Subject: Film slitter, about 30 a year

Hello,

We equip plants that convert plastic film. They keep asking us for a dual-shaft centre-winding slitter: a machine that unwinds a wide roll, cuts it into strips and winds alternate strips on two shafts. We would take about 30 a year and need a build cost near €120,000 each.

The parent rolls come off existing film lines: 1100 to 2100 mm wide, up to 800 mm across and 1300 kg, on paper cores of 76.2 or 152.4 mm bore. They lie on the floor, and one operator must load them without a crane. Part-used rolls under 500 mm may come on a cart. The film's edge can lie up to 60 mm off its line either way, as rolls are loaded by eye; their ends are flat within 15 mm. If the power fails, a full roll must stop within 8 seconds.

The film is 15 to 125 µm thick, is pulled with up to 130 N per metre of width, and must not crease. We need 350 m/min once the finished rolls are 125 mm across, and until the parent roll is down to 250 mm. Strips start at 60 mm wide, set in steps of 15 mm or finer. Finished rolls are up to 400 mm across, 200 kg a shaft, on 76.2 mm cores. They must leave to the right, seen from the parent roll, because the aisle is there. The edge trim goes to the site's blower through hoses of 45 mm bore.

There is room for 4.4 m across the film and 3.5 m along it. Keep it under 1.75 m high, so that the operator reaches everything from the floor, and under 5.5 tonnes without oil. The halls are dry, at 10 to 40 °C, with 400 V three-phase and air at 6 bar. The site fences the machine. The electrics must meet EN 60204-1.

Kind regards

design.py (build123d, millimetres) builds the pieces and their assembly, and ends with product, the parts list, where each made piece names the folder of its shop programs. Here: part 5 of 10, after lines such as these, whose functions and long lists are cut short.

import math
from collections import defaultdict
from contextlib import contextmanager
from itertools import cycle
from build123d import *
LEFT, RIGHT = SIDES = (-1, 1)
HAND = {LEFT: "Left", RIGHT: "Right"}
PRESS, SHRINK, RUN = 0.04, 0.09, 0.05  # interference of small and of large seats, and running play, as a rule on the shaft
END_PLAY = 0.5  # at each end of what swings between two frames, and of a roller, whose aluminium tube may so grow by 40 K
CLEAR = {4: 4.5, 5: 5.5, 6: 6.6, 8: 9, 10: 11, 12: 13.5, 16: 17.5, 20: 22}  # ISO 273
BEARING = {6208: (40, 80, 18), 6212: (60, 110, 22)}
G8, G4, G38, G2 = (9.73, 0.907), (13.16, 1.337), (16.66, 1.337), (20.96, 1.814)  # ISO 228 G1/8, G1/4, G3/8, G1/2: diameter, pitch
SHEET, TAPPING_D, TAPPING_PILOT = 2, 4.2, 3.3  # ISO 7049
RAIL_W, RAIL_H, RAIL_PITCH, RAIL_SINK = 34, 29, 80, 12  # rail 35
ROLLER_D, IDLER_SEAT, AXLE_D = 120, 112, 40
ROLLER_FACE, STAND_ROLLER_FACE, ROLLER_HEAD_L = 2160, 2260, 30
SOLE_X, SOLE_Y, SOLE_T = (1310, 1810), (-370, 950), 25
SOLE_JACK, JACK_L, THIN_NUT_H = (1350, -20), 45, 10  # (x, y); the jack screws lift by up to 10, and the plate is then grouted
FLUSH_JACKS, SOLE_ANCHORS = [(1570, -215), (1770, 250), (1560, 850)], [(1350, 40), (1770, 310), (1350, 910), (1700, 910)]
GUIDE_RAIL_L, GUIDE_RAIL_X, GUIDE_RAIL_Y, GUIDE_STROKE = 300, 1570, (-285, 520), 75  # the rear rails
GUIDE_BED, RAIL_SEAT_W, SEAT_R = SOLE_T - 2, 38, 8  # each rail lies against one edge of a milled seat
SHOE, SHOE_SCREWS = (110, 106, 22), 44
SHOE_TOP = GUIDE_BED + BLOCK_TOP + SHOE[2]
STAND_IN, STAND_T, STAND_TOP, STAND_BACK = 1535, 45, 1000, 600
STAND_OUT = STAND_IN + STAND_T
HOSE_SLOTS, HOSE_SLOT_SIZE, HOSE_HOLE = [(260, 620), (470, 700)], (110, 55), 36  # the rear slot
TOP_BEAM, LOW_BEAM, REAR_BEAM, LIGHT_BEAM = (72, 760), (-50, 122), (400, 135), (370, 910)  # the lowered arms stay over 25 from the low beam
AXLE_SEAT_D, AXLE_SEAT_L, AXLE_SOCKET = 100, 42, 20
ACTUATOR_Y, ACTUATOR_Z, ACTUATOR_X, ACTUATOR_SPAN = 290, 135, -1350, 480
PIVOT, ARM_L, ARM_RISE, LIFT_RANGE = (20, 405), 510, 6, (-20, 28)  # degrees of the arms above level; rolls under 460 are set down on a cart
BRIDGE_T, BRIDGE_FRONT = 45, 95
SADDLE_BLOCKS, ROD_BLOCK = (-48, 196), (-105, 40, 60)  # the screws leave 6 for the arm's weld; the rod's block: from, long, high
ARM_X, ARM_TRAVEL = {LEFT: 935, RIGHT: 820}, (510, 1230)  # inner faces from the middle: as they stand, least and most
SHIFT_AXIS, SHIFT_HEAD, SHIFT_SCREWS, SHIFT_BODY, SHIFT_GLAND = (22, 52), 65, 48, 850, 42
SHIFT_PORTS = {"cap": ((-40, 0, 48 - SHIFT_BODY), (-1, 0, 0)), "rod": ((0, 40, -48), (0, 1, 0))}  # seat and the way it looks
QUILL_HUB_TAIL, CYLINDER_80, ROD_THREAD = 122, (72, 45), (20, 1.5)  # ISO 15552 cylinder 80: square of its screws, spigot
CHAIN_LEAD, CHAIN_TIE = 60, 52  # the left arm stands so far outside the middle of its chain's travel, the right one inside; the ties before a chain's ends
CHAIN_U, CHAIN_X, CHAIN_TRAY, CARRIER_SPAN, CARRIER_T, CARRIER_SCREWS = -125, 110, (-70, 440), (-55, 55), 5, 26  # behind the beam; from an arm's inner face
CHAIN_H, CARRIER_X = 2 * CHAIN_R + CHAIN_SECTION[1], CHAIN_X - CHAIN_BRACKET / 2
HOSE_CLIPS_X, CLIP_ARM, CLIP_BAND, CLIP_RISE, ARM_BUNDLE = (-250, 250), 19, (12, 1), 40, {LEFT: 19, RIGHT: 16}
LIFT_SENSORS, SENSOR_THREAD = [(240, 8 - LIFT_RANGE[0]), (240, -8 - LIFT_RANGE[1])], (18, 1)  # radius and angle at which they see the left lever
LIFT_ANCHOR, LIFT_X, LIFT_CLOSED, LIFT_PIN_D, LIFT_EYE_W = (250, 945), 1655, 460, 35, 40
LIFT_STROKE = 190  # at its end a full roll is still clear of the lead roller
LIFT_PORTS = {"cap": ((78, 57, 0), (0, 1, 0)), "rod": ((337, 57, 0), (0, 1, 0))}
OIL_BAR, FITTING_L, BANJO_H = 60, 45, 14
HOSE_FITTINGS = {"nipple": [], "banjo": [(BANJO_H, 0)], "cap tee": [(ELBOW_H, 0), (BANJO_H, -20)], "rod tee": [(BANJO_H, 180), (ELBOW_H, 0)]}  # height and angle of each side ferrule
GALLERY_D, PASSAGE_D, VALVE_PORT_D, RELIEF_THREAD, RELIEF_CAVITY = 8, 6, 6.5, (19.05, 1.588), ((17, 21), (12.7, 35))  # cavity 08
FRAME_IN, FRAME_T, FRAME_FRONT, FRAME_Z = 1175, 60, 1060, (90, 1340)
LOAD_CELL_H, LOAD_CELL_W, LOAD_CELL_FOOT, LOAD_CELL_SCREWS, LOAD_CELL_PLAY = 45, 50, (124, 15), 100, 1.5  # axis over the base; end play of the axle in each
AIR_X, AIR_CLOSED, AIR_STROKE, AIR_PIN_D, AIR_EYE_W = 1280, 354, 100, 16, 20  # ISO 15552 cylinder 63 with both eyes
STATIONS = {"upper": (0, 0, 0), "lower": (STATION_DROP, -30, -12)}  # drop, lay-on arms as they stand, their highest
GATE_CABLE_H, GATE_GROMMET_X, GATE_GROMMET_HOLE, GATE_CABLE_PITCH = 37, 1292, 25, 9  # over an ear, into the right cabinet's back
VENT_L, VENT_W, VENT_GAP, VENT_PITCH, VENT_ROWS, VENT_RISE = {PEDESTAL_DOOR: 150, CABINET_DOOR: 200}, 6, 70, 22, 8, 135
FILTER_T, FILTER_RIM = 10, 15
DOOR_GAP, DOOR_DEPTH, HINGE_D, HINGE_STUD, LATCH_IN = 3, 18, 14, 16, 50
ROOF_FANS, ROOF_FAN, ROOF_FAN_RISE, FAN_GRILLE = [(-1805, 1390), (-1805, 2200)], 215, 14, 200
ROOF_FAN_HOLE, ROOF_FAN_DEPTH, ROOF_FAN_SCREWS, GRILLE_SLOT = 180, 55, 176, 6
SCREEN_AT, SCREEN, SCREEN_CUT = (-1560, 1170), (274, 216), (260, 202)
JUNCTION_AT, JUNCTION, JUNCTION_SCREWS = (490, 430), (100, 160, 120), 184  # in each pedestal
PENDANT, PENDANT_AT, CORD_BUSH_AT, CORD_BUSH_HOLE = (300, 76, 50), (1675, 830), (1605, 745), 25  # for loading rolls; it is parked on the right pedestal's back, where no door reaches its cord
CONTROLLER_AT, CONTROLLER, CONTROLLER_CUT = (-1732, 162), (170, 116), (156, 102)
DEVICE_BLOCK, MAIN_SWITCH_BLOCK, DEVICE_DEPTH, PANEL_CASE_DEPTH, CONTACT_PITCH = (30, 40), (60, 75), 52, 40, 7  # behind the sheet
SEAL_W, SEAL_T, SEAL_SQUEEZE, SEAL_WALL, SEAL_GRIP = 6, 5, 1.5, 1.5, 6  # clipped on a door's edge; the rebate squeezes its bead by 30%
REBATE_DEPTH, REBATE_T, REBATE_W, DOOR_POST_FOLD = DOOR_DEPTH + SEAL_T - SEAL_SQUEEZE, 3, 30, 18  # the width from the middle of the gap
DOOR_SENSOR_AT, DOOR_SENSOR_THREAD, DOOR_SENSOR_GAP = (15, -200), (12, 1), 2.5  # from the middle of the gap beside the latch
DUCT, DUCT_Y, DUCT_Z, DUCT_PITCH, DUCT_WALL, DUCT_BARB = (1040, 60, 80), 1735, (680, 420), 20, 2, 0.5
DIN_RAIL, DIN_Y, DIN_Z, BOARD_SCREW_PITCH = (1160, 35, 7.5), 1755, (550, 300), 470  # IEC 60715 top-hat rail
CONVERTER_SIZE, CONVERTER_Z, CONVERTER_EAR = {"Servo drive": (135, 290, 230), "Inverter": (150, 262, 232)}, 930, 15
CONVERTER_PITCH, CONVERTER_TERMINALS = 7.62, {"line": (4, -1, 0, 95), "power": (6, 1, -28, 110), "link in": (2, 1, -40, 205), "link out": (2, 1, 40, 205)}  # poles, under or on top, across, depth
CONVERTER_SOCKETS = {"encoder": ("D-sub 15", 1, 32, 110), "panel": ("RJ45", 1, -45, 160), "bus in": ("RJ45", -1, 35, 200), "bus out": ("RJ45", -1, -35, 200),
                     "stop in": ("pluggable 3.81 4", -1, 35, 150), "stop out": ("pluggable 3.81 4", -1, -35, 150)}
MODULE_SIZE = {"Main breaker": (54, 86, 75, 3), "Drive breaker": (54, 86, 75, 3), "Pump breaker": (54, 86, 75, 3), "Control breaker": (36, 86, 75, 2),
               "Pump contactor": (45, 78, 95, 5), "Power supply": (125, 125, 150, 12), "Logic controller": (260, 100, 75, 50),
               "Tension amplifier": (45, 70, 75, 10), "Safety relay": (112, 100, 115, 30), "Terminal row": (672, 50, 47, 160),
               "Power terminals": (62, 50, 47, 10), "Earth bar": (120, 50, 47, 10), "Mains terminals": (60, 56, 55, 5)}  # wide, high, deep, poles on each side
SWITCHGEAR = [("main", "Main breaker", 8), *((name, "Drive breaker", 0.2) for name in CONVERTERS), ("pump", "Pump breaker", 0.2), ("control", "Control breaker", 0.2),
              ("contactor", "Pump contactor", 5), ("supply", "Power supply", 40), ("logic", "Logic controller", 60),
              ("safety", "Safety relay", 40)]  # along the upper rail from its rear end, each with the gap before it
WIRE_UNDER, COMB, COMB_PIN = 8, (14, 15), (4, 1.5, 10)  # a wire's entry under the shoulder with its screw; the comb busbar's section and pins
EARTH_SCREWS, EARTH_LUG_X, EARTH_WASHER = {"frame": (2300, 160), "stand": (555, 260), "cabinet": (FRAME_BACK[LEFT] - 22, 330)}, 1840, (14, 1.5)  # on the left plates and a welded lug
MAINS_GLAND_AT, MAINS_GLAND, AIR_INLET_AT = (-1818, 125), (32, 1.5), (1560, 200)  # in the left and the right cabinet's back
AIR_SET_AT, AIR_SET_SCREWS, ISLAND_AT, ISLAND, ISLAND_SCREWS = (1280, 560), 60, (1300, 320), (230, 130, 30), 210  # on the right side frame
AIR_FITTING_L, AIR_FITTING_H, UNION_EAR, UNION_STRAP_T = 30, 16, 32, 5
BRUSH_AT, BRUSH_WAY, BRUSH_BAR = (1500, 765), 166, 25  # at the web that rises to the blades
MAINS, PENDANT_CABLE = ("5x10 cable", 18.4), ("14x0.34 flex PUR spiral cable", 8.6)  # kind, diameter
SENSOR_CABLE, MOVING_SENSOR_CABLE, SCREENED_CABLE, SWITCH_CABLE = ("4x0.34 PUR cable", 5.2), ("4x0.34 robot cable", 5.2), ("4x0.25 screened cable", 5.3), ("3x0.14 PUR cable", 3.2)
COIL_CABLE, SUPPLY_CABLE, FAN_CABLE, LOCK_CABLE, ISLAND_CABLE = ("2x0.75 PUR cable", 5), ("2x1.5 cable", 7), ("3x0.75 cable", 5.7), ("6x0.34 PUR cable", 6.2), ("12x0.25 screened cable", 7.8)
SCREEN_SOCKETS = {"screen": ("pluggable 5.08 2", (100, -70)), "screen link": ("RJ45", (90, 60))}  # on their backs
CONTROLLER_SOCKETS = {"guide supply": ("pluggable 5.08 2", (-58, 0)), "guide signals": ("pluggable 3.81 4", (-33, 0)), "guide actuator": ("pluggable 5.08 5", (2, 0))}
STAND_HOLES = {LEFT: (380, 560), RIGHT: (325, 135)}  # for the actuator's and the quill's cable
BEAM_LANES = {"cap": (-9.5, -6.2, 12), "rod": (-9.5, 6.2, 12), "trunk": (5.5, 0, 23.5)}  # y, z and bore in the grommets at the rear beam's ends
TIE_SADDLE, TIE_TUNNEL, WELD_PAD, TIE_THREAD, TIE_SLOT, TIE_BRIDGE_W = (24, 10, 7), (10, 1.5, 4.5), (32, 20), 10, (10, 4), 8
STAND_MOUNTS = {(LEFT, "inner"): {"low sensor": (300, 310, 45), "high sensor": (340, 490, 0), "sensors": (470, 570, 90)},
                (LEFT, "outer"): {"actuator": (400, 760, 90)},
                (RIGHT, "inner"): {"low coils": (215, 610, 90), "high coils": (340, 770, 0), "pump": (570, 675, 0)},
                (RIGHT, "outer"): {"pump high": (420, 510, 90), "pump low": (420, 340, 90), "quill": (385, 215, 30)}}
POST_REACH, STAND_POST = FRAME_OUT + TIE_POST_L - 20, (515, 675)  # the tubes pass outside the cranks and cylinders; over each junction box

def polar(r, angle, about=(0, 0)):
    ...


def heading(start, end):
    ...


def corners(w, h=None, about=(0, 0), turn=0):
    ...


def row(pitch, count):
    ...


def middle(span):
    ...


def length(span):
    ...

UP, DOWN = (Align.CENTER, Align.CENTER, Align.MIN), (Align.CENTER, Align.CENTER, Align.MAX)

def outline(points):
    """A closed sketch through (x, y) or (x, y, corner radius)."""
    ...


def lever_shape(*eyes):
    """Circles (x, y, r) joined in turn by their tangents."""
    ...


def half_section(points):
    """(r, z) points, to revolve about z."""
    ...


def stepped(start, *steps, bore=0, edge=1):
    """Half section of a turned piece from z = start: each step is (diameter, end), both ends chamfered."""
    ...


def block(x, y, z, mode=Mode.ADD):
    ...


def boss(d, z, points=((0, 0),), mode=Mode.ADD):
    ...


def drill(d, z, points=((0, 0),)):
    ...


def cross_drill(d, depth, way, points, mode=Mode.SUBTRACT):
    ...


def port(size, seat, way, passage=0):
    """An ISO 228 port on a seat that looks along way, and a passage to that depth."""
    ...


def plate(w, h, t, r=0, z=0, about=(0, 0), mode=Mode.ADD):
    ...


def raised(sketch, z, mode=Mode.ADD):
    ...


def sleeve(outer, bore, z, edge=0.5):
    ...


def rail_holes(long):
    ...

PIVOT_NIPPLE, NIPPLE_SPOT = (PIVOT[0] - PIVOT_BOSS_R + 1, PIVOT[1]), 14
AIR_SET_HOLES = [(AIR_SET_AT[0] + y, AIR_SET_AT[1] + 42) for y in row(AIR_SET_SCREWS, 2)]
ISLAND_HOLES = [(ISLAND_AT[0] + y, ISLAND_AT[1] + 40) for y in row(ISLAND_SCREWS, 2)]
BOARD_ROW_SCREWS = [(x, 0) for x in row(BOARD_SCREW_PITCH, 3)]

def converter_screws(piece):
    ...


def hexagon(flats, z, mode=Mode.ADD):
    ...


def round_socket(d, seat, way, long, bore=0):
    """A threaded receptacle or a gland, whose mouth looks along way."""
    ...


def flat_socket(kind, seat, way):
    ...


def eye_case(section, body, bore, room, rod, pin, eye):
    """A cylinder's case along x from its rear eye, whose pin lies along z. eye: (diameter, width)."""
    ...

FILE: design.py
def eye_rod(closed, stroke, bore, room, rod, pin, eye):
    """Its piston and rod, from the rod's eye toward -x."""
    with BuildPart() as ram:
        cross_drill(bore - 0.1, length(room) - stroke, (1, 0, 0), [(room[0] - closed, 0, 0)], Mode.ADD)
        cross_drill(rod, closed - room[0] - 0.55 * eye[0], (1, 0, 0), [(room[0] - closed, 0, 0)], Mode.ADD)
        block((-0.6 * eye[0], 0), (-0.3 * eye[0], 0.3 * eye[0]), (-0.45 * eye[1], 0.45 * eye[1]))
        boss(eye[0], (-eye[1] / 2, eye[1] / 2))
        drill(pin, (-eye[1], eye[1]))
    return ram.part


LIFT_CYLINDER = (80, (75, 340), 45, LIFT_PIN_D, (70, LIFT_EYE_W))  # bore, its span, rod, pin, eye
AIR_CYLINDER = (63, (72, 213), 20, AIR_PIN_D, (36, AIR_EYE_W))
ACTUATOR, ACTUATOR_SOCKET = (40, (110, 330), 18, 12.2, (32, 20)), ((49, -20, 48), (0, 0, 1))
SWITCH_SLOT, SWITCH_BARB, NIP_SWITCH = ((-23, -18), (-37.5, -32.5)), ((-23.5, -17.5), (-36, -32.5)), (100, 130)  # a T-slot
AIR_PORTS = {"cap": ((52, 37.5, 0), (0, 1, 0)), "rod": ((233, 37.5, 0), (0, 1, 0))}
CHUCK_PORTS = {"cap": ((-47, 0, -209), (-1, 0, 0)), "rod": ((-47, 0, -19), (-1, 0, 0))}


def port_bosses(ports):
    for seat, way in ports.values():
        cross_drill(24, 13, -Vector(way), [seat], Mode.ADD)
        port(G4, seat, way, 20)


def make_lift_cylinder_barrel():
    tube = eye_case(Circle(47.5), (39, 410), *LIFT_CYLINDER)
    with BuildPart() as barrel:
        add(tube)
        port_bosses(LIFT_PORTS)
    return barrel.part


def make_lift_cylinder_rod():
    return eye_rod(LIFT_CLOSED, LIFT_STROKE, *LIFT_CYLINDER)


def air_ports(ports):
    """G3/8 of ISO 15552 in each cap, and the drilling on into the barrel."""
    (first, way), (second, _) = ((Vector(seat), Vector(way)) for seat, way in ports.values())
    for seat in (first, second):
        port(G38, seat, way, 18)
    cross_drill(PASSAGE_D - 1, (second - first).length, second - first, [first - way * 17])


def make_air_cylinder_case():
    tube = eye_case(RectangleRounded(75, 75, 8), (32, 253), *AIR_CYLINDER)
    with BuildPart() as case:
        add(tube)
        air_ports(AIR_PORTS)
        for section in (SWITCH_SLOT, SWITCH_BARB):
            block(AIR_CYLINDER[1], *section, Mode.SUBTRACT)
    return case.part


def make_nip_switch():
    """In the cylinder's slot, where the piston stands with the nip shut."""
    with BuildPart() as switch:
        for section in (SWITCH_SLOT, SWITCH_BARB):
            block(NIP_SWITCH, *section)
        drill(3, (SWITCH_SLOT[1][0], SWITCH_SLOT[1][0] + 1), [(NIP_SWITCH[1] - 4, middle(SWITCH_SLOT[0]))])  # its clamping screw
    return switch.part


def make_air_cylinder_rod():
    return eye_rod(AIR_CLOSED, AIR_STROKE, *AIR_CYLINDER)


def make_actuator_case():
    tube = eye_case(RectangleRounded(60, 60, 8), (28, 355), *ACTUATOR)
    with BuildPart() as case:
        add(tube)
        block((28, 70), (-115, 0), (-36, 36))  # belt housing
        cross_drill(70, 130, (1, 0, 0), [(70, -76, 0)], Mode.ADD)  # motor
        round_socket(17, *ACTUATOR_SOCKET, 12, 13)
    return case.part


def make_actuator_rod():
    return eye_rod(ACTUATOR_SPAN - GUIDE_STROKE, 2 * GUIDE_STROKE, *ACTUATOR)


SHIFT_CAP, SHIFT_FLANGE_T, SHIFT_D = 45, 25, 63


def make_shift_cylinder_head():
    """The front flange with the rod's gland; its face is z = 0."""
    with BuildPart() as head:
        plate(SHIFT_HEAD, SHIFT_HEAD, SHIFT_FLANGE_T, 4, -SHIFT_FLANGE_T)
        boss(SHIFT_GLAND - RUN, (0, BRIDGE_T + 25))
        drill(28.1, (-SHIFT_FLANGE_T, BRIDGE_T + 25))
        drill(8, (0, -18), corners(SHIFT_SCREWS))
    return head.part


def make_shift_cylinder_barrel():
    with BuildPart() as barrel:
        revolve(stepped(-SHIFT_BODY, (SHIFT_D, -SHIFT_FLANGE_T)), Axis.Z)
        drill(50, (SHIFT_CAP - SHIFT_BODY, -SHIFT_CAP))
        drill(28.1, (-SHIFT_CAP, 0))
        port_bosses(SHIFT_PORTS)
    return barrel.part


def make_shift_cylinder_rod():
    """With its floating coupler, whose shoulder is z = 0."""
    back = SHIFT_CAP - SHIFT_BODY - BRIDGE_T / 2 - ARM_TRAVEL[0] - ROD_BLOCK[0]
    with BuildPart() as rod:
        revolve(stepped(back, (49.9, back + SHIFT_BODY - 2 * SHIFT_CAP - length(ARM_TRAVEL)), (28, -85), (41, 0), (20, 32)), Axis.Z)
    return rod.part


def make_chuck_cylinder_barrel():
    with BuildPart() as barrel:
        boss(88, (-195, -33))
        boss(20, (-195, -33), corners(CYLINDER_80[0]))
        drill(80, (-195, -33))
        drill(8.2, (-195, -33), corners(CYLINDER_80[0]))
    return barrel.part


def make_chuck_cylinder_caps():
    """ISO cylinder 80 x 100: both caps and their tie screws; the front face is z = 0."""
    with BuildPart() as caps:
        for z in (-33, -228):
            plate(94, 94, 33, 12, z)
        boss(8, (-195, -33), corners(CYLINDER_80[0]))
        boss(45 - RUN, (0, 34))
        boss(45, (-232, -228))
        drill(25.1, (-33, 34))
        drill(10, (0, -18), corners(CYLINDER_80[0]))
        drill(10, (-228, -212), corners(CYLINDER_80[0]))
        air_ports(CHUCK_PORTS)
    return caps.part


def make_chuck_cylinder_rod():
    with BuildPart() as rod:
        revolve(stepped(-195, (79.9, -133), (25, 46), (20, 86)), Axis.Z)
        for side in SIDES:
            block((side * 11, side * 13), (-10, 10), (36, 46), Mode.SUBTRACT)  # spanner flats
    return rod.part


AIR_CHECK_H, AIR_CHECK_PILOT, PRESSURE_SWITCH_L, QUILL_SENSOR_Z = 46, ((0, 24, 32), (0, 1, 0)), 44, (-185, -55)
QUILL_SOCKETS = {"quill sensor": ((-68, 0, -75), (-1, 0, 0)), "quill sensor in": ((-68, 0, -130), (-1, 0, 0))}


def make_air_check_valve():
    """Screwed into a cylinder's port, it lets air out only while its pilot is fed."""
    (seat, way), outlet = AIR_CHECK_PILOT, [(0, 0, AIR_FITTING_H)]
    with BuildPart() as valve:
        revolve(stepped(-8, (G38[0], 0), (24, AIR_CHECK_H - 8), edge=0.6), Axis.Z)
        hexagon(20, (AIR_CHECK_H - 8, AIR_CHECK_H))
        cross_drill(14, AIR_FITTING_L, (1, 0, 0), outlet, Mode.ADD)
        cross_drill(11, 20, -Vector(way), [seat], Mode.ADD)
        cross_drill(5.5, AIR_FITTING_L, (1, 0, 0), outlet)
        cross_drill(5.5, 14, -Vector(way), [seat])
        port(G8, (0, 0, AIR_CHECK_H), (0, 0, 1), AIR_CHECK_H + 8)
    return valve.part


def make_pressure_switch():
    with BuildPart() as switch:
        revolve(stepped(-8, (G8[0], 0), (18, PRESSURE_SWITCH_L - 10), (10, PRESSURE_SWITCH_L), edge=0.6), Axis.Z)
        hexagon(19, (0, 8))
    return switch.part


def make_quill_sensor():
    """It reads the piston's magnet through the barrel; its sprung clip grips two of the barrel's ribs."""
    ribs, at = corners(CYLINDER_80[0])[:2], middle(QUILL_SENSOR_Z)
    with BuildPart() as sensor:
        block((-58, -40), (-8, 8), QUILL_SENSOR_Z)
        block((-48, -46), row(CYLINDER_80[0], 2), (at - 15, at + 15))
        boss(24, (at - 15, at + 15), ribs)
        block((-32, 0), (-60, 60), QUILL_SENSOR_Z, Mode.SUBTRACT)
        block((-46, 0), row(CYLINDER_80[0], 2), (at - 15, at + 15), Mode.SUBTRACT)
        drill(20, QUILL_SENSOR_Z, ribs)
        drill(88, QUILL_SENSOR_Z)
        for seat in QUILL_SOCKETS.values():
            round_socket(8, *seat, 10, 6)
    return sensor.part


# ---------------------------------------------------------------- bought: sensors, controls and door fittings
LOAD_CELL_CLAMP = (-AXLE_D / 2, 0, (AXLE_SOCKET - LOAD_CELL_W) / 2)


def make_load_cell():
    """Origin: on the roller's axis; the base lies toward +x, the socket opens toward -z."""
    (long, t), width = LOAD_CELL_FOOT, row(LOAD_CELL_W, 2)
    with BuildPart() as cell:
        boss(70, width)
        block((0, LOAD_CELL_H), (-28, 28), width)
        block((LOAD_CELL_H - t, LOAD_CELL_H), row(long, 2), width)
        drill(AXLE_D, (width[0], width[0] + AXLE_SOCKET + LOAD_CELL_PLAY))
        cross_drill(8, 35, (-1, 0, 0), [(0, *LOAD_CELL_CLAMP[1:])])
        cross_drill(CLEAR[10], t, (-1, 0, 0), [(LOAD_CELL_H, y, 0) for y in row(LOAD_CELL_SCREWS, 2)])
    return cell.part


SENSOR_TAIL, DOOR_SENSOR_L = 17, REBATE_T + REBATE_DEPTH - SHEET - DOOR_SENSOR_GAP


def make_proximity_sensor(size, long):
    """Its lock nut stands on z = 0."""
    with BuildPart() as sensor:
        revolve(stepped(-long, (size[0], 8), (size[0] - 2, SENSOR_TAIL), edge=0.5), Axis.Z)
        hexagon(size[0] + 6, (0, 4))
    return sensor.part


EDGE_SOCKET = ((-28, 27, 15), (0, 1, 0))


def make_edge_sensor():
    with BuildPart() as sensor:
        plate(76, 30, 110, 4)
        block((-18, 18), (-15, 15), (30, 110), Mode.SUBTRACT)
        drill(5, (0, 13), [(x, 0) for x in row(30, 2)])
        round_socket(12, *EDGE_SOCKET, 12, 8.2)
    return sensor.part


JUNCTION_SOCKET_L = 12
JUNCTION_PORTS = {**{k: (12, 1, x, z) for k, (x, z) in enumerate((x, z) for z in (105, 77, 49, 21) for x in row(50, 2))},
                  "door": (12, -1, 30, 60), "quill": (12, -1, -30, 40), "keys": (17, -1, 30, 100), "lead": (23, -1, -30, 100)}  # size, under or on top, toward the rear, off the plate


def make_junction_box(side):
    """Wired on the bench: each socket's pins go to the left box's M23 socket, or to cores of the right one's lead."""
    with BuildPart() as box:
        plate(*JUNCTION, 8)
        plate(30, JUNCTION_SCREWS + 20, 2, 6)
        drill(CLEAR[6], (0, 2), [(0, y) for y in row(JUNCTION_SCREWS, 2)])
        for name, (d, up, y, z) in JUNCTION_PORTS.items():
            round_socket(d, (side * y, up * (JUNCTION[1] / 2 + JUNCTION_SOCKET_L), z), (0, up, 0), JUNCTION_SOCKET_L, 0 if (name, side) == ("lead", RIGHT) else d - 3.8)
    return box.part


def make_gauge_case(thread, neck):
    with BuildPart() as case:
        revolve(stepped(-12, (thread, 0), *([(17, neck)] if neck else []), (66, neck + 20)), Axis.Z)
        drill(58, (neck + 15, neck + 20))
        boss(3, (neck + 15, neck + 19))
    return case.part


def make_gauge_dial():
    with BuildPart() as dial:
        boss(58, (0, 1))
        drill(4, (0, 1))
        with Locations((0, 0, 1)):
            with PolarLocations(24, 11, -45, 297):
                Box(6, 0.8, 0.6, mode=Mode.SUBTRACT)
    return dial.part


def make_gauge_pointer():
    with BuildPart() as pointer:
        raised(lever_shape((0, 0, 3), (*polar(22, 225), 0.6)), (2, 4))
        drill(3, (2, 4))
    return pointer.part


def make_device_bezel(square=0):
    with BuildPart() as bezel:
        revolve(stepped(-16, (22, 0), (30, 9)), Axis.Z)
        if square:
            plate(square, square, 6, 5)
        drill(23, (4, 9))
    return bezel.part


def make_button_cap():
    return sleeve(23, 0, (4, 12), 1)


def make_mushroom_cap():
    with BuildPart() as cap:
        revolve(half_section([(0, 4), (11.5, 4), (11.5, 20), (20, 20), (20, 36, 9), (0, 36)]), Axis.Z)
    return cap.part


def make_turning_cap(grip):
    with BuildPart() as cap:
        boss(23, (4, 12))
        plate(0.3 * grip, grip, 14, 3, 12)
    return cap.part


def make_toggle_cap():
    with BuildPart() as cap:
        boss(23, (4, 16))
        cross_drill(7, 26, (0, 1, 1), [(0, 0, 13)], Mode.ADD)
        cross_drill(16, 22, (0, 1, 1), [(0, 17, 30)], Mode.ADD)
    return cap.part


def make_device_block(w, h):
    """The fixing ring and the contacts or valve behind a panel."""
    with BuildPart() as contacts:
        boss(29, (-SHEET, -20))
        plate(w, h, DEVICE_DEPTH - 20, 2, -DEVICE_DEPTH)
        drill(22, (-SHEET, -18))
    return contacts.part


def make_panel_case(front, cut, sockets):
    with BuildPart() as case:
        plate(*front, 6, 5)
        plate(cut[0] - 1, cut[1] - 1, PANEL_CASE_DEPTH, 2, -PANEL_CASE_DEPTH)
        for kind, at in sockets.values():
            flat_socket(kind, (*at, -PANEL_CASE_DEPTH), (0, 0, -1))
    return case.part


def make_panel_clamp(cut):
    with BuildPart() as clamp:
        plate(cut[0] + 10, cut[1] + 10, 6, 2, -SHEET - 6)
        plate(cut[0] - 1, cut[1] - 1, 6, 2, -SHEET - 6, mode=Mode.SUBTRACT)
    return clamp.part


def make_panel_glass(w, h, y):
    with BuildPart() as glass:
        plate(w, h, 1, 2, 6, (0, y))
    return glass.part


def make_touch_screen():
    case, glass = make_panel_case(SCREEN, SCREEN_CUT, SCREEN_SOCKETS), make_panel_glass(222, 140, 0)
    with BuildPart() as screen:
        add([case, glass])
    return screen.part


def make_controller_keys():
    """Four keys on a mat behind the case's face."""
    with BuildPart() as keys:
        plate(124, 30, 1, 4, 3, (0, -28))
        boss(20, (4, 8), [(x, -28) for x in row(30, 4)])
    return keys.part


def make_controller_case():
    plain, keys = make_panel_case(CONTROLLER, CONTROLLER_CUT, CONTROLLER_SOCKETS), make_controller_keys()
    with BuildPart() as case:
        add(plain)
        add(keys, mode=Mode.SUBTRACT)
    return case.part


PENDANT_STOP, PENDANT_CORD = (40 - PENDANT[0] / 2, 0, PENDANT[2] - 9), (PENDANT[0] / 2 + 30, 0, PENDANT[2] / 2)


def make_pendant_case():
    """An emergency stop and four pairs of hold-to-run keys: lift, left arm, right arm and quill."""
    stop = make_mushroom_cap()
    with BuildPart() as case:
        plate(*PENDANT, 14)
        boss(22, (PENDANT[2], PENDANT[2] + 4), [(35 + x, y) for x in row(50, 4) for y in row(32, 2)])
        with Locations(PENDANT_STOP):
            add(stop)
        cross_drill(18, 30, (-1, 0, 0), [PENDANT_CORD], Mode.ADD)
    return case.part


def make_wall_grommet(hole, bore):
    """It snaps into a sheet wall and grips what passes it."""
    with BuildPart() as grommet:
        revolve(stepped(-SHEET - 4, (hole + 1.5, -SHEET), (hole, 0), (hole + 10, 6), bore=bore), Axis.Z)
    return grommet.part


def make_gate_grommet():
    with BuildPart() as grommet:
        revolve(stepped(-SHEET - 4, (GATE_GROMMET_HOLE + 1.5, -SHEET), (GATE_GROMMET_HOLE, 0), (GATE_GROMMET_HOLE + 8, 4)), Axis.Z)
        for (_, d), x in zip((LOCK_CABLE, SENSOR_CABLE), row(GATE_CABLE_PITCH, 2)):
            drill(d, (-SHEET - 4, 4), [(x, 0)])
    return grommet.part


def make_roof_fan():
    """Frame, tube, four struts, and the motor with its seven blades, drawn as one piece"""
    bore, low = ROOF_FAN_HOLE - 10, -ROOF_FAN_DEPTH
    with BuildPart() as fan:
        plate(ROOF_FAN, ROOF_FAN, ROOF_FAN_RISE, 12)
        boss(ROOF_FAN_HOLE - 2, (low, 0))
        drill(bore, (low, ROOF_FAN_RISE))
        for strut in ((bore + 2, 6), (6, bore + 2)):
            plate(*strut, 5, z=low)
        boss(60, (low, -5))
        with Locations(*[Pos(0, 0, low / 2) * Rot(0, 0, 360 * k / 7) * Rot(35, 0, 0) for k in range(7)]):
            with Locations((20, 0, 0)):
                Box(bore / 2 - 24, 30, 2, align=(Align.MIN, Align.CENTER, Align.CENTER))
        drill(CLEAR[4], (0, ROOF_FAN_RISE), corners(ROOF_FAN_SCREWS))
    return fan.part


def make_hinge_leaf(hand, moving):
    """One half of a stud hinge that lies on z = 0 with its pin along y."""
    up, out, r = (1, -hand, HINGE_D / 2) if moving else (-1, hand, HINGE_D / 2)
    with BuildPart() as leaf:
        cross_drill(HINGE_D - 0.6, 40, (0, up, 0), [(0, 0, r)], Mode.ADD)
        block((out * 2, out * (HINGE_STUD + 6)), (0, up * 40), (0, 5))
        boss(6, (-10, 0), [(out * HINGE_STUD, up * 20)])
        if moving:
            cross_drill(7.1, 31, (0, 1, 0), [(0, 0, r)])
        else:
            cross_drill(7, 30, (0, 1, 0), [(0, 0, r)], Mode.ADD)
    return leaf.part


LATCH_CAM = (-REBATE_DEPTH - REBATE_T - 4, -REBATE_DEPTH - REBATE_T)


def make_latch_case():
    with BuildPart() as case:
        plate(28, 90, 3, 6)
        boss(22, (LATCH_CAM[1] + 0.1, 0))
        drill(10.1, (LATCH_CAM[0], 3))
    return case.part


def make_latch_handle():
    with BuildPart() as handle:
        plate(18, 76, 6, 5, 3.1)
        boss(10, (LATCH_CAM[1], 3.1))
        plate(7, 7, length(LATCH_CAM), z=LATCH_CAM[0])
    return handle.part


def make_latch_nut():
    with BuildPart() as nut:
        hexagon(27, (-SHEET - 5, -SHEET))
        drill(22, (-SHEET - 5, -SHEET))
    return nut.part


def make_latch_cam():
    with BuildPart() as cam:
        raised(lever_shape((0, 0, 17), (32, 0, 14)), LATCH_CAM)
        chamfer(cam.edges().group_by(Axis.Z)[-1], 11, SEAL_SQUEEZE + 1, reference=cam.faces().sort_by(Axis.Z)[-1])  # the ramp that draws the door in
        plate(7, 7, length(LATCH_CAM), z=LATCH_CAM[0], mode=Mode.SUBTRACT)
    return cam.part


def make_door_seal(door):
    """Edge profile from the roll, pushed on all round a door's flange."""
    (w, h), back = (size + 2 * SEAL_WALL for size in door), -DOOR_DEPTH - SEAL_T
    with BuildPart() as seal:
        plate(w, h, SEAL_T + SEAL_GRIP, SEAL_WALL, back)
        plate(w - 2 * SEAL_W, h - 2 * SEAL_W, SEAL_T + SEAL_GRIP, z=back, mode=Mode.SUBTRACT)
        with BuildSketch(Plane.XY.offset(-DOOR_DEPTH)):
            Rectangle(*door)
            Rectangle(door[0] - 2 * SHEET, door[1] - 2 * SHEET, mode=Mode.SUBTRACT)
        extrude(amount=SEAL_GRIP, mode=Mode.SUBTRACT)
    return seal.part

def filter_size(door):
    return 2 * (VENT_L[door] + FILTER_RIM) + VENT_GAP, (VENT_ROWS - 1) * VENT_PITCH + VENT_W + 2 * FILTER_RIM


def make_door_filter(door):
    """Inside a door, over its vents."""
    with BuildPart() as mat:
        plate(*filter_size(door), FILTER_T, z=-SHEET - FILTER_T, about=(0, VENT_RISE - door[1] / 2))
    return mat.part


def make_static_brush():
    with BuildPart() as brush:
        plate(BRUSH_BAR, BRUSH_BAR, 2 * FRAME_IN, 2, -FRAME_IN)
        block((0, BRUSH_BAR / 2 + 40), (-1.5, 1.5), (-ROLLER_FACE / 2, ROLLER_FACE / 2))  # the bristles as one strip
        for end in SIDES:
            drill(6, (end * FRAME_IN, end * (FRAME_IN - 20)))
    return brush.part


# ---------------------------------------------------------------- bought: switchgear and air set
def make_din_rail():
    long, wide, high = DIN_RAIL
    with BuildPart() as rail:
        half = [(13.5, 0), (13.5, high - 1), (wide / 2, high - 1), (wide / 2, high), (12.5, high), (12.5, 1)]
        extrude(Plane.YZ * outline(half + [(-y, z) for y, z in half[::-1]]), amount=long / 2, both=True)
        drill(CLEAR[5], (0, 1), BOARD_ROW_SCREWS)
    return rail.part


def make_wire_duct():
    """Slotted in both walls, with a groove along each for the lid."""
    long, wide, deep = DUCT
    with BuildPart() as duct:
        plate(*DUCT)
        plate(long, wide - 2 * DUCT_WALL, deep, z=DUCT_WALL, mode=Mode.SUBTRACT)
        with Locations(*[(x, 0, 10) for x in row(DUCT_PITCH, long // DUCT_PITCH - 1)]):
            Box(DUCT_PITCH / 2, wide, deep, align=UP, mode=Mode.SUBTRACT)
        drill(CLEAR[5], (0, DUCT_WALL), BOARD_ROW_SCREWS)
        for end in SIDES:
            block((-long / 2, long / 2), (end * (wide / 2 - DUCT_BARB), end * wide), (deep - 7, deep - 4), Mode.SUBTRACT)
    return duct.part


def make_duct_lid():
    edge = DUCT[1] / 2
    half = [(edge, 0), (edge, -4), (edge - DUCT_BARB, -4), (edge, -7), (edge + 1.2, -7), (edge + 1.2, DUCT_WALL)]
    with BuildPart() as lid:
        extrude(Plane.YZ * outline(half + [(-y, z) for y, z in half[::-1]]), amount=DUCT[0] / 2, both=True)
    return lid.part


def module_shoulder(piece):
    _, h, deep, _ = MODULE_SIZE[piece]
    return deep - 0.25 * min(deep, h)


def along_rail(modules):
    """The middle of each module, counted from its rail's rear end."""
    edge, places = DIN_Y + DIN_RAIL[0] / 2, {}
    for name, piece, gap in modules:
        edge -= gap + MODULE_SIZE[piece][0]
        places[name] = (piece, edge + MODULE_SIZE[piece][0] / 2)
    return places


BREAKER_POLES = [y - x for piece, y in along_rail(SWITCHGEAR).values() if "breaker" in piece for w, *_, poles in [MODULE_SIZE[piece]] for x in row(w / poles, poles)]
COMB_PINS = [DIN_Y - y for y in BREAKER_POLES[:-1]]  # the last pole is the neutral
LOGIC_SOCKET = ((100, 0, MODULE_SIZE["Logic controller"][2]), (0, 0, 1))


def make_comb_busbar():
    """It feeds every breaker from the main one. Origin: under them, level with their entries."""
    wide, t, long = COMB_PIN
    with BuildPart() as comb:
        block((COMB_PINS[0] - 8, COMB_PINS[-1] + 8), (-COMB[0], 0), row(COMB[1], 2))
        for x in COMB_PINS:
            block((x - wide / 2, x + wide / 2), (0, long), row(t, 2))
    return comb.part


def make_rail_module(piece):
    """Its two sprung catches snap behind the rail; a row of terminal screws lies on each shoulder."""
    (w, h, deep, poles), (_, rail, high) = MODULE_SIZE[piece], DIN_RAIL
    shoulder, nose, entry = module_shoulder(piece), min(45, h - 30), min(8, 0.7 * w / poles)
    with BuildPart() as module:
        plate(w, h, shoulder - high, z=high)
        plate(w, nose, deep - shoulder, z=shoulder)
        for end in SIDES:
            catch = [(0, high), (0, high - 1), (-0.6, high - 1), (0, high - 4), (1.2, high - 4), (1.2, high)]
            extrude(Plane.YZ * outline([(end * (rail / 2 + y), z) for y, z in catch]), amount=w / 2 - 2, both=True)
        drill(min(4, entry), (shoulder - 3, shoulder), [(x, y) for x in row(w / poles, poles) for y in row(h - 15, 2)])
        with Locations(*[(x, y, shoulder - WIRE_UNDER) for x in row(w / poles, poles) for y in row(h, 2)]):
            Box(entry, 2, entry, mode=Mode.SUBTRACT)
        if "breaker" in piece:
            plate(w - 8, 8, 9, 2, deep)
            with Locations(*[(x, -h / 2, shoulder - WIRE_UNDER) for x in row(w / poles, poles)]):
                Box(COMB_PIN[0], 2 * COMB_PIN[2], COMB_PIN[1], mode=Mode.SUBTRACT)
        if piece == "Logic controller":
            flat_socket("RJ45", *LOGIC_SOCKET)
    return module.part


def make_converter(piece):
    """A book-size drive: finned sink at the back, keypad in front, terminals above and below."""
    w, h, deep = CONVERTER_SIZE[piece]
    with BuildPart() as case:
        plate(w, h, 3)
        plate(w, h - 2 * CONVERTER_EAR, deep - 3, 4)
        plate(w - 40, 70, 3, 3, deep - 3, (0, h / 5))
        with Locations(*[(x, 0, 6) for x in row(11, w // 11 - 1)]):
            Box(7, h, 66, align=UP, mode=Mode.SUBTRACT)
        drill(CLEAR[5], (0, 3), converter_screws(piece))
        for poles, up, x, z in CONVERTER_TERMINALS.values():
            with Locations(*[(x + u, up * (h / 2 - CONVERTER_EAR), z) for u in row(CONVERTER_PITCH, poles)]):
                Box(6, 2, 6, mode=Mode.SUBTRACT)
        for kind, up, x, z in CONVERTER_SOCKETS.values():
            flat_socket(kind, (x, up * (h / 2 - CONVERTER_EAR), z), (0, up, 0))
    return case.part


MAINS_GLAND_L, AIR_INLET_L = 36, 30


def make_mains_gland():
    with BuildPart() as gland:
        revolve(half_section([(0, -14), (MAINS_GLAND[0] / 2, -14), (MAINS_GLAND[0] / 2, 12), (18, 12), (18, MAINS_GLAND_L, 6), (0, MAINS_GLAND_L)]), Axis.Z)
        for z in (0, 14):
            hexagon(41, (z, z + 7))
        drill(MAINS[1], (-14, MAINS_GLAND_L))
    return gland.part


def make_panel_nut(d, flats):
    with BuildPart() as nut:
        hexagon(flats, (0, 6))
        drill(d, (0, 6))
    return nut.part


def make_earth_washer():
    d, t = EARTH_WASHER
    with BuildPart() as washer:
        boss(d, (0, t))
        drill(CLEAR[6], (0, t))
        with PolarLocations(d / 2, 12):  # its teeth bite into the bare seat
            Box(3, 1, 2 * t, mode=Mode.SUBTRACT)
    return washer.part


def make_air_inlet():
    with BuildPart() as plug:
        revolve(stepped(-AIR_INLET_L, (22, 0), (12, 16), (9.5, 20), (12, 24), (10, 30), bore=7.2, edge=0.5), Axis.Z)  # coupling plug DN 7.2
        hexagon(27, (0, 6))
        drill(7.2, (0, 6))
    return plug.part


def make_air_fitting(straight):
    """A G3/8 stud with a push-in collet to the side, and perhaps one straight on."""
    with BuildPart() as body:
        boss(G38[0], (-8, 0))
        hexagon(20, (0, 6))
        boss(15, (0, AIR_FITTING_L if straight else AIR_FITTING_H + 9))
        cross_drill(14, AIR_FITTING_L, (1, 0, 0), [(0, 0, AIR_FITTING_H)], Mode.ADD)
        cross_drill(5.5, AIR_FITTING_L, (1, 0, 0), [(0, 0, AIR_FITTING_H)])
        drill(PASSAGE_D, (-8, AIR_FITTING_L if straight else AIR_FITTING_H + 4))
    return body.part


AIR_SET_HALF, AIR_SET_AXIS = 72, 36
ISLAND_OUTLETS, ISLAND_COLLET_L = [(x, y) for x in row(36, 5) for y in (-34, -54)], 12
ISLAND_SOCKET = ((-102, 0, ISLAND[2] + ISLAND_COLLET_L), (0, 0, 1))
ISLAND_LINES = ["chuck cap", "chuck rod", "nip valve supply", "air gauge", *(f"{name} lay-on {end}" for name in STATIONS for end in AIR_PORTS), *(f"{name} rewind union" for name in STATIONS)]


def make_air_set():
    """Lockable dump valve at +x, then the filter and regulator with bowl and knob."""
    with BuildPart() as unit:
        plate(110, 80, 3, 4, about=(0, 12))
        for x in row(54, 2):
            plate(53, 54, 60, 6, 3, (x, 0))
        cross_drill(20, 2 * AIR_SET_HALF, (1, 0, 0), [(-AIR_SET_HALF, 0, AIR_SET_AXIS)], Mode.ADD)
        cross_drill(46, 125, (0, -1, 0), [(-27, 0, AIR_SET_AXIS)], Mode.ADD)
        cross_drill(12, 140, (0, -1, 0), [(-27, 0, AIR_SET_AXIS)], Mode.ADD)
        cross_drill(18, 65, (0, -1, 0), [(27, 0, AIR_SET_AXIS)], Mode.ADD)
        boss(42, (63, 100), [(-27, 0)])
        plate(12, 44, 22, 4, 63, (27, 0))
        cross_drill(7.5, 2 * AIR_SET_HALF, (1, 0, 0), [(-AIR_SET_HALF, 0, AIR_SET_AXIS)])
        drill(CLEAR[6], (0, 3), [(y - AIR_SET_AT[0], z - AIR_SET_AT[1]) for y, z in AIR_SET_HOLES])
    return unit.part


def make_valve_island():
    """Inlet and multi-pin socket at -x, silencer at +x."""
    w, _, t = ISLAND
    with BuildPart() as island:
        plate(*ISLAND, 4)
        for x in row(36, 5):
            plate(32, 84, 42, 2, t, (x, 21))
        boss(14, (t, t + ISLAND_COLLET_L), ISLAND_OUTLETS)
        cross_drill(20, w + ISLAND_COLLET_L + 25, (1, 0, 0), [(-w / 2 - ISLAND_COLLET_L, 0, t / 2)], Mode.ADD)
        round_socket(17, *ISLAND_SOCKET, ISLAND_COLLET_L, 13)
        cross_drill(7.5, w, (1, 0, 0), [(-w / 2 - ISLAND_COLLET_L, 0, t / 2)])
        drill(PASSAGE_D, (t / 2, t + ISLAND_COLLET_L), ISLAND_OUTLETS)
        drill(CLEAR[6], (0, t), [(y - ISLAND_AT[0], z - ISLAND_AT[1]) for y, z in ISLAND_HOLES])
    return island.part


# ---------------------------------------------------------------- placing: every copy with its body, joins and step
X, Y, Z = Vector(1, 0, 0), Vector(0, 1, 0), Vector(0, 0, 1)
PLACES, BODIES, OPEN_GROUPS = defaultdict(list), defaultdict(list, frame=[]), [[]]
JOINS, JOINTS, STOPS, LOOPS, COUPLES, DRIVES, CABLES = [], [], [], [], [], [], []
ENDS, HOLDS, POSTS, MODULES, HARNESSES = {}, {}, {}, {}, []  # where cables and tubes end and are held; the copies on the mounting plate
READY = {}  # the copy after which each stage is wired


def across(x, point=(0, 0), side=RIGHT, turn=0):
    """A place whose z runs across the machine toward one side, and whose x is the machine's y, turned upward."""
    return Location(Plane(origin=(x, *point), x_dir=(0, *polar(1, turn)), z_dir=X * side))


def on(place, point=(0, 0, 0), axis=Z, toward=None):
    if toward is None:
        toward = X if abs(Vector(axis).X) < 1e-6 else Z
    return place * Location(Plane(origin=point, x_dir=toward, z_dir=axis))


def way_of(place, axis=Z):
    return (place * Pos(axis)).position - place.position


def rounded(vector):
    return [round(v, 4) for v in vector]


def put(piece, place, body):
    PLACES[piece].append(place)
    BODIES[body].append(f"{piece}-{len(PLACES[piece])}")
    return BODIES[body][-1]


def step(names, way, travel, **more):
    OPEN_GROUPS[-1].append({"put": names, **({"from": rounded(way), "travel": travel} if OPEN_GROUPS[-1] and way is not None and "path" not in more else {}), **more})
    return names


def fit(piece, place, body, travel=60, way=None):
    """One copy, brought in against way; without one, down its own z."""
    return step([put(piece, place, body)], way_of(place) if way is None else way, travel)[0]


def fit_all(piece, places, body, travel=60, **more):
    return step([put(piece, place, body) for place in places], way_of(places[0]), travel, **more)


def fit_unit(parts, way, travel, **more):
    return step([put(*part) for part in parts], way, travel, **more)


def fit_inside(piece, place, body, lift, opening):
    """One copy that comes in through a housing's open side, the last stretch against lift."""
    return step([put(piece, place, body)], None, 0, path=[rounded(lift), rounded(opening - place.position - lift)])[0]


@contextmanager
def built_aside(name, way, travel, **more):
    OPEN_GROUPS.append([])
    yield
    steps = OPEN_GROUPS.pop()
    OPEN_GROUPS[-1].append({"group": name, "steps": steps})
    step(["@" + name], way, travel, **more)


def screws(size, long, place, points, z, body, head=1, **more):
    """Cap screws that bear on the height z of a place, heads toward its +z or -z. In what turns or swings, all screws get medium thread locker."""
    return fit_all(f"Screw M{size}x{long}", [on(place, (x, y, z), Z * head) for x, y in points], body, long + 2, **more)


def set_screw(size, long, place, tip, axis, body):
    return fit(f"Set screw M{size}x{long}", on(place, Vector(tip) + axis * long, axis), body, long + 2)


def join(how, first, *others):
    JOINS.extend([other, first, how] for other in others)


def joint(name, kind, parent, at, axis, span=None, **more):
    JOINTS.append({"name": name, "type": kind, "on": parent, "moves": name, "at": rounded(at), "axis": rounded(axis), **({"range": list(span)} if span else {}), **more})


def drive(name, by, rated, peak, speed, brake=False):
    DRIVES.append({"joint": name, "by": list(by), "rated": rated, "peak": peak, "speed": speed, "brake": brake})


def body_of(copy):
    return next(body for body, copies in BODIES.items() if copy in copies)


def bearing(number, place, shaft, outer_body, travel, floating=False):
    """A sealed ball bearing on a shaft; gives the outer ring. Where the shaft turns, its seat is k5, drawn at the nominal size"""
    inner, outer = fit_unit([(f"Bearing {number} inner ring", place, body_of(shaft)), (f"Bearing {number} outer ring", place, outer_body)], way_of(place), travel)
    if not floating:
        join("press", shaft, inner)
    return outer


def fitting(kind, place, body, *names, **more):
    """A hose nipple, banjo or tee in a port, and the names of its mouths."""
    ends = [((*polar(FITTING_L, angle), z), (*polar(1, angle), 0)) for z, angle in HOSE_FITTINGS[kind]] or [((0, 0, FITTING_L), Z)]
    copy, = step([put(f"Hose {kind}", place, body)], way_of(place), 20, **more)
    for name, end in zip(names, ends):
        socket(name, copy, "fitting", *end)


def place_of(copy):
    piece, _, number = copy.rpartition("-")
    return PLACES[piece][int(number) - 1]


def socket(name, copy, by, point, way, **more):
    """Where a plug, a lead, a tube or a row of wires ends, in a copy's own frame."""
    place = place_of(copy)
    ENDS[name] = {"on": copy, "by": by, "at": rounded(on(place, point).position), "out": rounded(way_of(place, way)), "row": rounded(way_of(on(place, axis=way), X)), **more}
    return name


def tie_seat(name, copy, point, up, along):
    """A cable tie holds a bundle that lies on a point of a copy."""
    HOLDS[name] = ({"tie": copy}, Vector(point), up, along)
    return name


def bore_seat(name, copy, point=(0, 0, 0), along=Z):
    """A clip, gland or grommet closes round a bundle."""
    HOLDS[name] = ({"by": copy}, on(place_of(copy), point).position, Vector(), way_of(place_of(copy), along))
    return copy


def place_saddles(piece, seats, body, **more):
    saddles = fit_all(piece, list(seats.values()), body, 15, **more)
    for saddle, (name, seat) in zip(saddles, seats.items()):
        tie_seat(name, saddle, on(seat, (0, 0, TIE_SADDLE[2])).position, way_of(seat), way_of(seat, X))
    return saddles


def place_mounts(side, x, face, mounts, body):
    place_saddles("Tie mount", {f"{HAND[side].lower()} {name}": across(side * x, at, face, turn) for name, (*at, turn) in mounts.items()}, body)


def weld_bridges(wall, seats):
    join("weld", wall, *place_saddles("Tie bridge", seats, body_of(wall)))


def place_grommet(name, piece, wall, place):
    join("press", wall, bore_seat(name, fit(piece, place, body_of(wall), 30), (0, 0, -4)))


def air_fitting(place, body, sideways, straight=None):
    copy = fit("Air tee" if straight else "Air elbow", place, body, 15)
    socket(sideways, copy, "fitting", (AIR_FITTING_L, 0, AIR_FITTING_H), X)
    if straight:
        socket(straight, copy, "fitting", (0, 0, AIR_FITTING_L), Z)


def earth_screw(name, x, body, turn=180, **more):
    """The seat is left bare; the screw clamps the wire's ring on a toothed washer."""
    place = across(-x, EARTH_SCREWS[name], LEFT, turn)
    fit_all("Earth washer", [place], body, 20, **more)
    screw, = screws(6, 10, place, [(0, 0)], EARTH_WASHER[1], body, **more)
    socket(f"{name} earth", screw, "ring M6", (0, 0, 0), X, row=rounded(-X))


def end_washer(place, z, body):
    fit("End washer", on(place, (0, 0, z)), body, 10)
    screws(12, 30, place, [(0, 0)], z + 5, body)


def idler(name, point, parent, axle, tube="Idler tube", face=ROLLER_FACE, turn=0):
    """A tube that turns on two bearings round a standing axle: only the outer rings, which turn under the load, are pressed."""
    shell = fit(tube, across(0, point), name)
    if tube == "Nip core":
        seats = [shell, shell]
        join("glue", shell, fit("Nip cover", across(0, point), name, face))  # vulcanised on and then turned to its crown
    else:
        seats = [fit("Idler head", across(side * face / 2, point, side), name) for side in SIDES]
        join("press", shell, *seats)
    shaft = fit(axle, across(0, point, turn=turn), parent, 2700)
    for side, seat in zip(SIDES, seats):
        join("press", seat, bearing(6208, across(side * (face / 2 - BEARING[6208][2]), point, side), shaft, name, 450, floating=True))
        fit("Circlip 40", across(side * (face / 2 + END_PLAY), point, side), parent, 450)
    joint(name, "hinge", parent, (0, *point), -X)


def beam(tube, end, point, half, body, turn=0):
    bar = fit(tube, across(0, point, turn=turn), body)
    join("weld", bar, *[fit(end, across(side * half, point, side, turn), body) for side in SIDES])
    return bar


def pinned_cylinder(name, pieces, x, anchor, pin, parent, driven, closed, stroke):
    """A cylinder between a fixed stud and a stud on a lever."""
    side, turn, out = int(math.copysign(1, x)), heading(anchor, pin), math.dist(anchor, pin) - closed
    case, rod = across(x, anchor, turn=turn), across(x, pin, turn=turn)
    copies = fit_unit([(pieces[0], case, name), (pieces[1], rod, name + " rod")], X * side, 60)
    joint(name, "hinge", parent, case.position, X)
    joint(name + " rod", "slide", name, rod.position, way_of(rod, X), (round(-out, 2), round(stroke - out, 2)))
    LOOPS.append({"between": [name + " rod", driven], "at": rounded(rod.position), "axis": rounded(X)})
    return copies


def place_soles():
    for side in SIDES:
        fit(f"{HAND[side]} sole plate", Pos(side * GUIDE_RAIL_X, 0, 0), "frame")
        fit("Levelling nut", Pos(side * SOLE_JACK[0], SOLE_JACK[1], SOLE_T), "frame")
        fit("Levelling screw", Pos(side * SOLE_JACK[0], SOLE_JACK[1], JACK_L), "frame")
        fit_all(f"Set screw M20x{SOLE_T}", [Pos(side * x, y, SOLE_T) for x, y in FLUSH_JACKS], "frame")
        for y in GUIDE_RAIL_Y:
            seat = Pos(side * GUIDE_RAIL_X, y, GUIDE_BED)
            fit("Guide rail", seat, "frame")
            screws(8, 35, seat, [(x, 0) for x in rail_holes(GUIDE_RAIL_L)], RAIL_H - RAIL_SINK, "frame")
            fit("Guide carriage", Pos(side * (STAND_IN + STAND_T / 2), y, GUIDE_BED), "edge guide", 240, X * side)
    joint("edge guide", "slide", "frame", (0, 0, GUIDE_BED + RAIL_H), X, (-GUIDE_STROKE, GUIDE_STROKE))


def place_stand_plate(side):
    with built_aside(f"{HAND[side].lower()} stand plate", X * side, 160):
        wall = fit(f"{HAND[side]} stand plate", across(min(side * STAND_IN, side * STAND_OUT)), "edge guide")
        join("press", wall, fit("Pivot bush", across(side * STAND_IN, PIVOT, side), "edge guide", way=X * -side),
             fit("Lift anchor stud", across(side * STAND_OUT, LIFT_ANCHOR, side), "edge guide"),
             fit("Slot grommet", across(side * STAND_OUT, HOSE_SLOTS[1], side), "edge guide"))
        fit("Grease nipple", on(Pos(side * (STAND_IN + STAND_T / 2), *PIVOT_NIPPLE), axis=-Y), "edge guide", 20)
        place_grommet(f"{HAND[side].lower()} plate", "Actuator grommet" if side == LEFT else "Sensor grommet", wall, across(side * STAND_IN, STAND_HOLES[side], -side))
        grommet = fit("Beam grommet", across(side * STAND_OUT, REAR_BEAM, side), "edge guide", 30)
        join("press", wall, grommet)
        for name, (y, z, _) in BEAM_LANES.items():
            bore_seat(f"{HAND[side].lower()} beam {name}", grommet, (y, side * z, -4))
        place_mounts(side, STAND_IN, -side, STAND_MOUNTS[side, "inner"], "edge guide")
        place_mounts(side, STAND_OUT, side, STAND_MOUNTS[side, "outer"], "edge guide")
        POSTS[side, "stand"] = fit("Tie post", across(side * STAND_OUT, STAND_POST, side, 90), "edge guide", 15)
        if side == LEFT:
            fit_all("Lift sensor", [across(-STAND_IN, polar(*at, PIVOT)) for at in LIFT_SENSORS], "edge guide")
        for y in GUIDE_RAIL_Y:
            shoe = Pos(side * (STAND_IN + STAND_T / 2), y, SHOE_TOP - SHOE[2])
            fit("Stand shoe", shoe, "edge guide", way=-Z)
            screws(10, 30, shoe, [(0, dy) for dy in row(SHOE_SCREWS, 2)], 11, "edge guide", -1)


def swung(side, x):
    """A place on the swing beam's axis: x toward the chucks, z outward."""
    return across(side * x, PIVOT, side, 180 - ARM_RISE)


def chain_seat(side):
    """Under the drag chain's fixed end; x points outward."""
    return on(swung(LEFT, -side * (ARM_X[side] + CHAIN_X) - CHAIN_LEAD), (CHAIN_U, -CHAIN_H / 2, 0), Y, Z * -side)


def place_clip(name, d, place, body):
    bore_seat(name, fit(f"P-clip {d}", place, body, 30), (0, CLIP_ARM, d / 2 + 2.5 * CLIP_BAND[1]), X)
    screws(5, 8, place, [(0, 0)], 2 * CLIP_BAND[1], body)
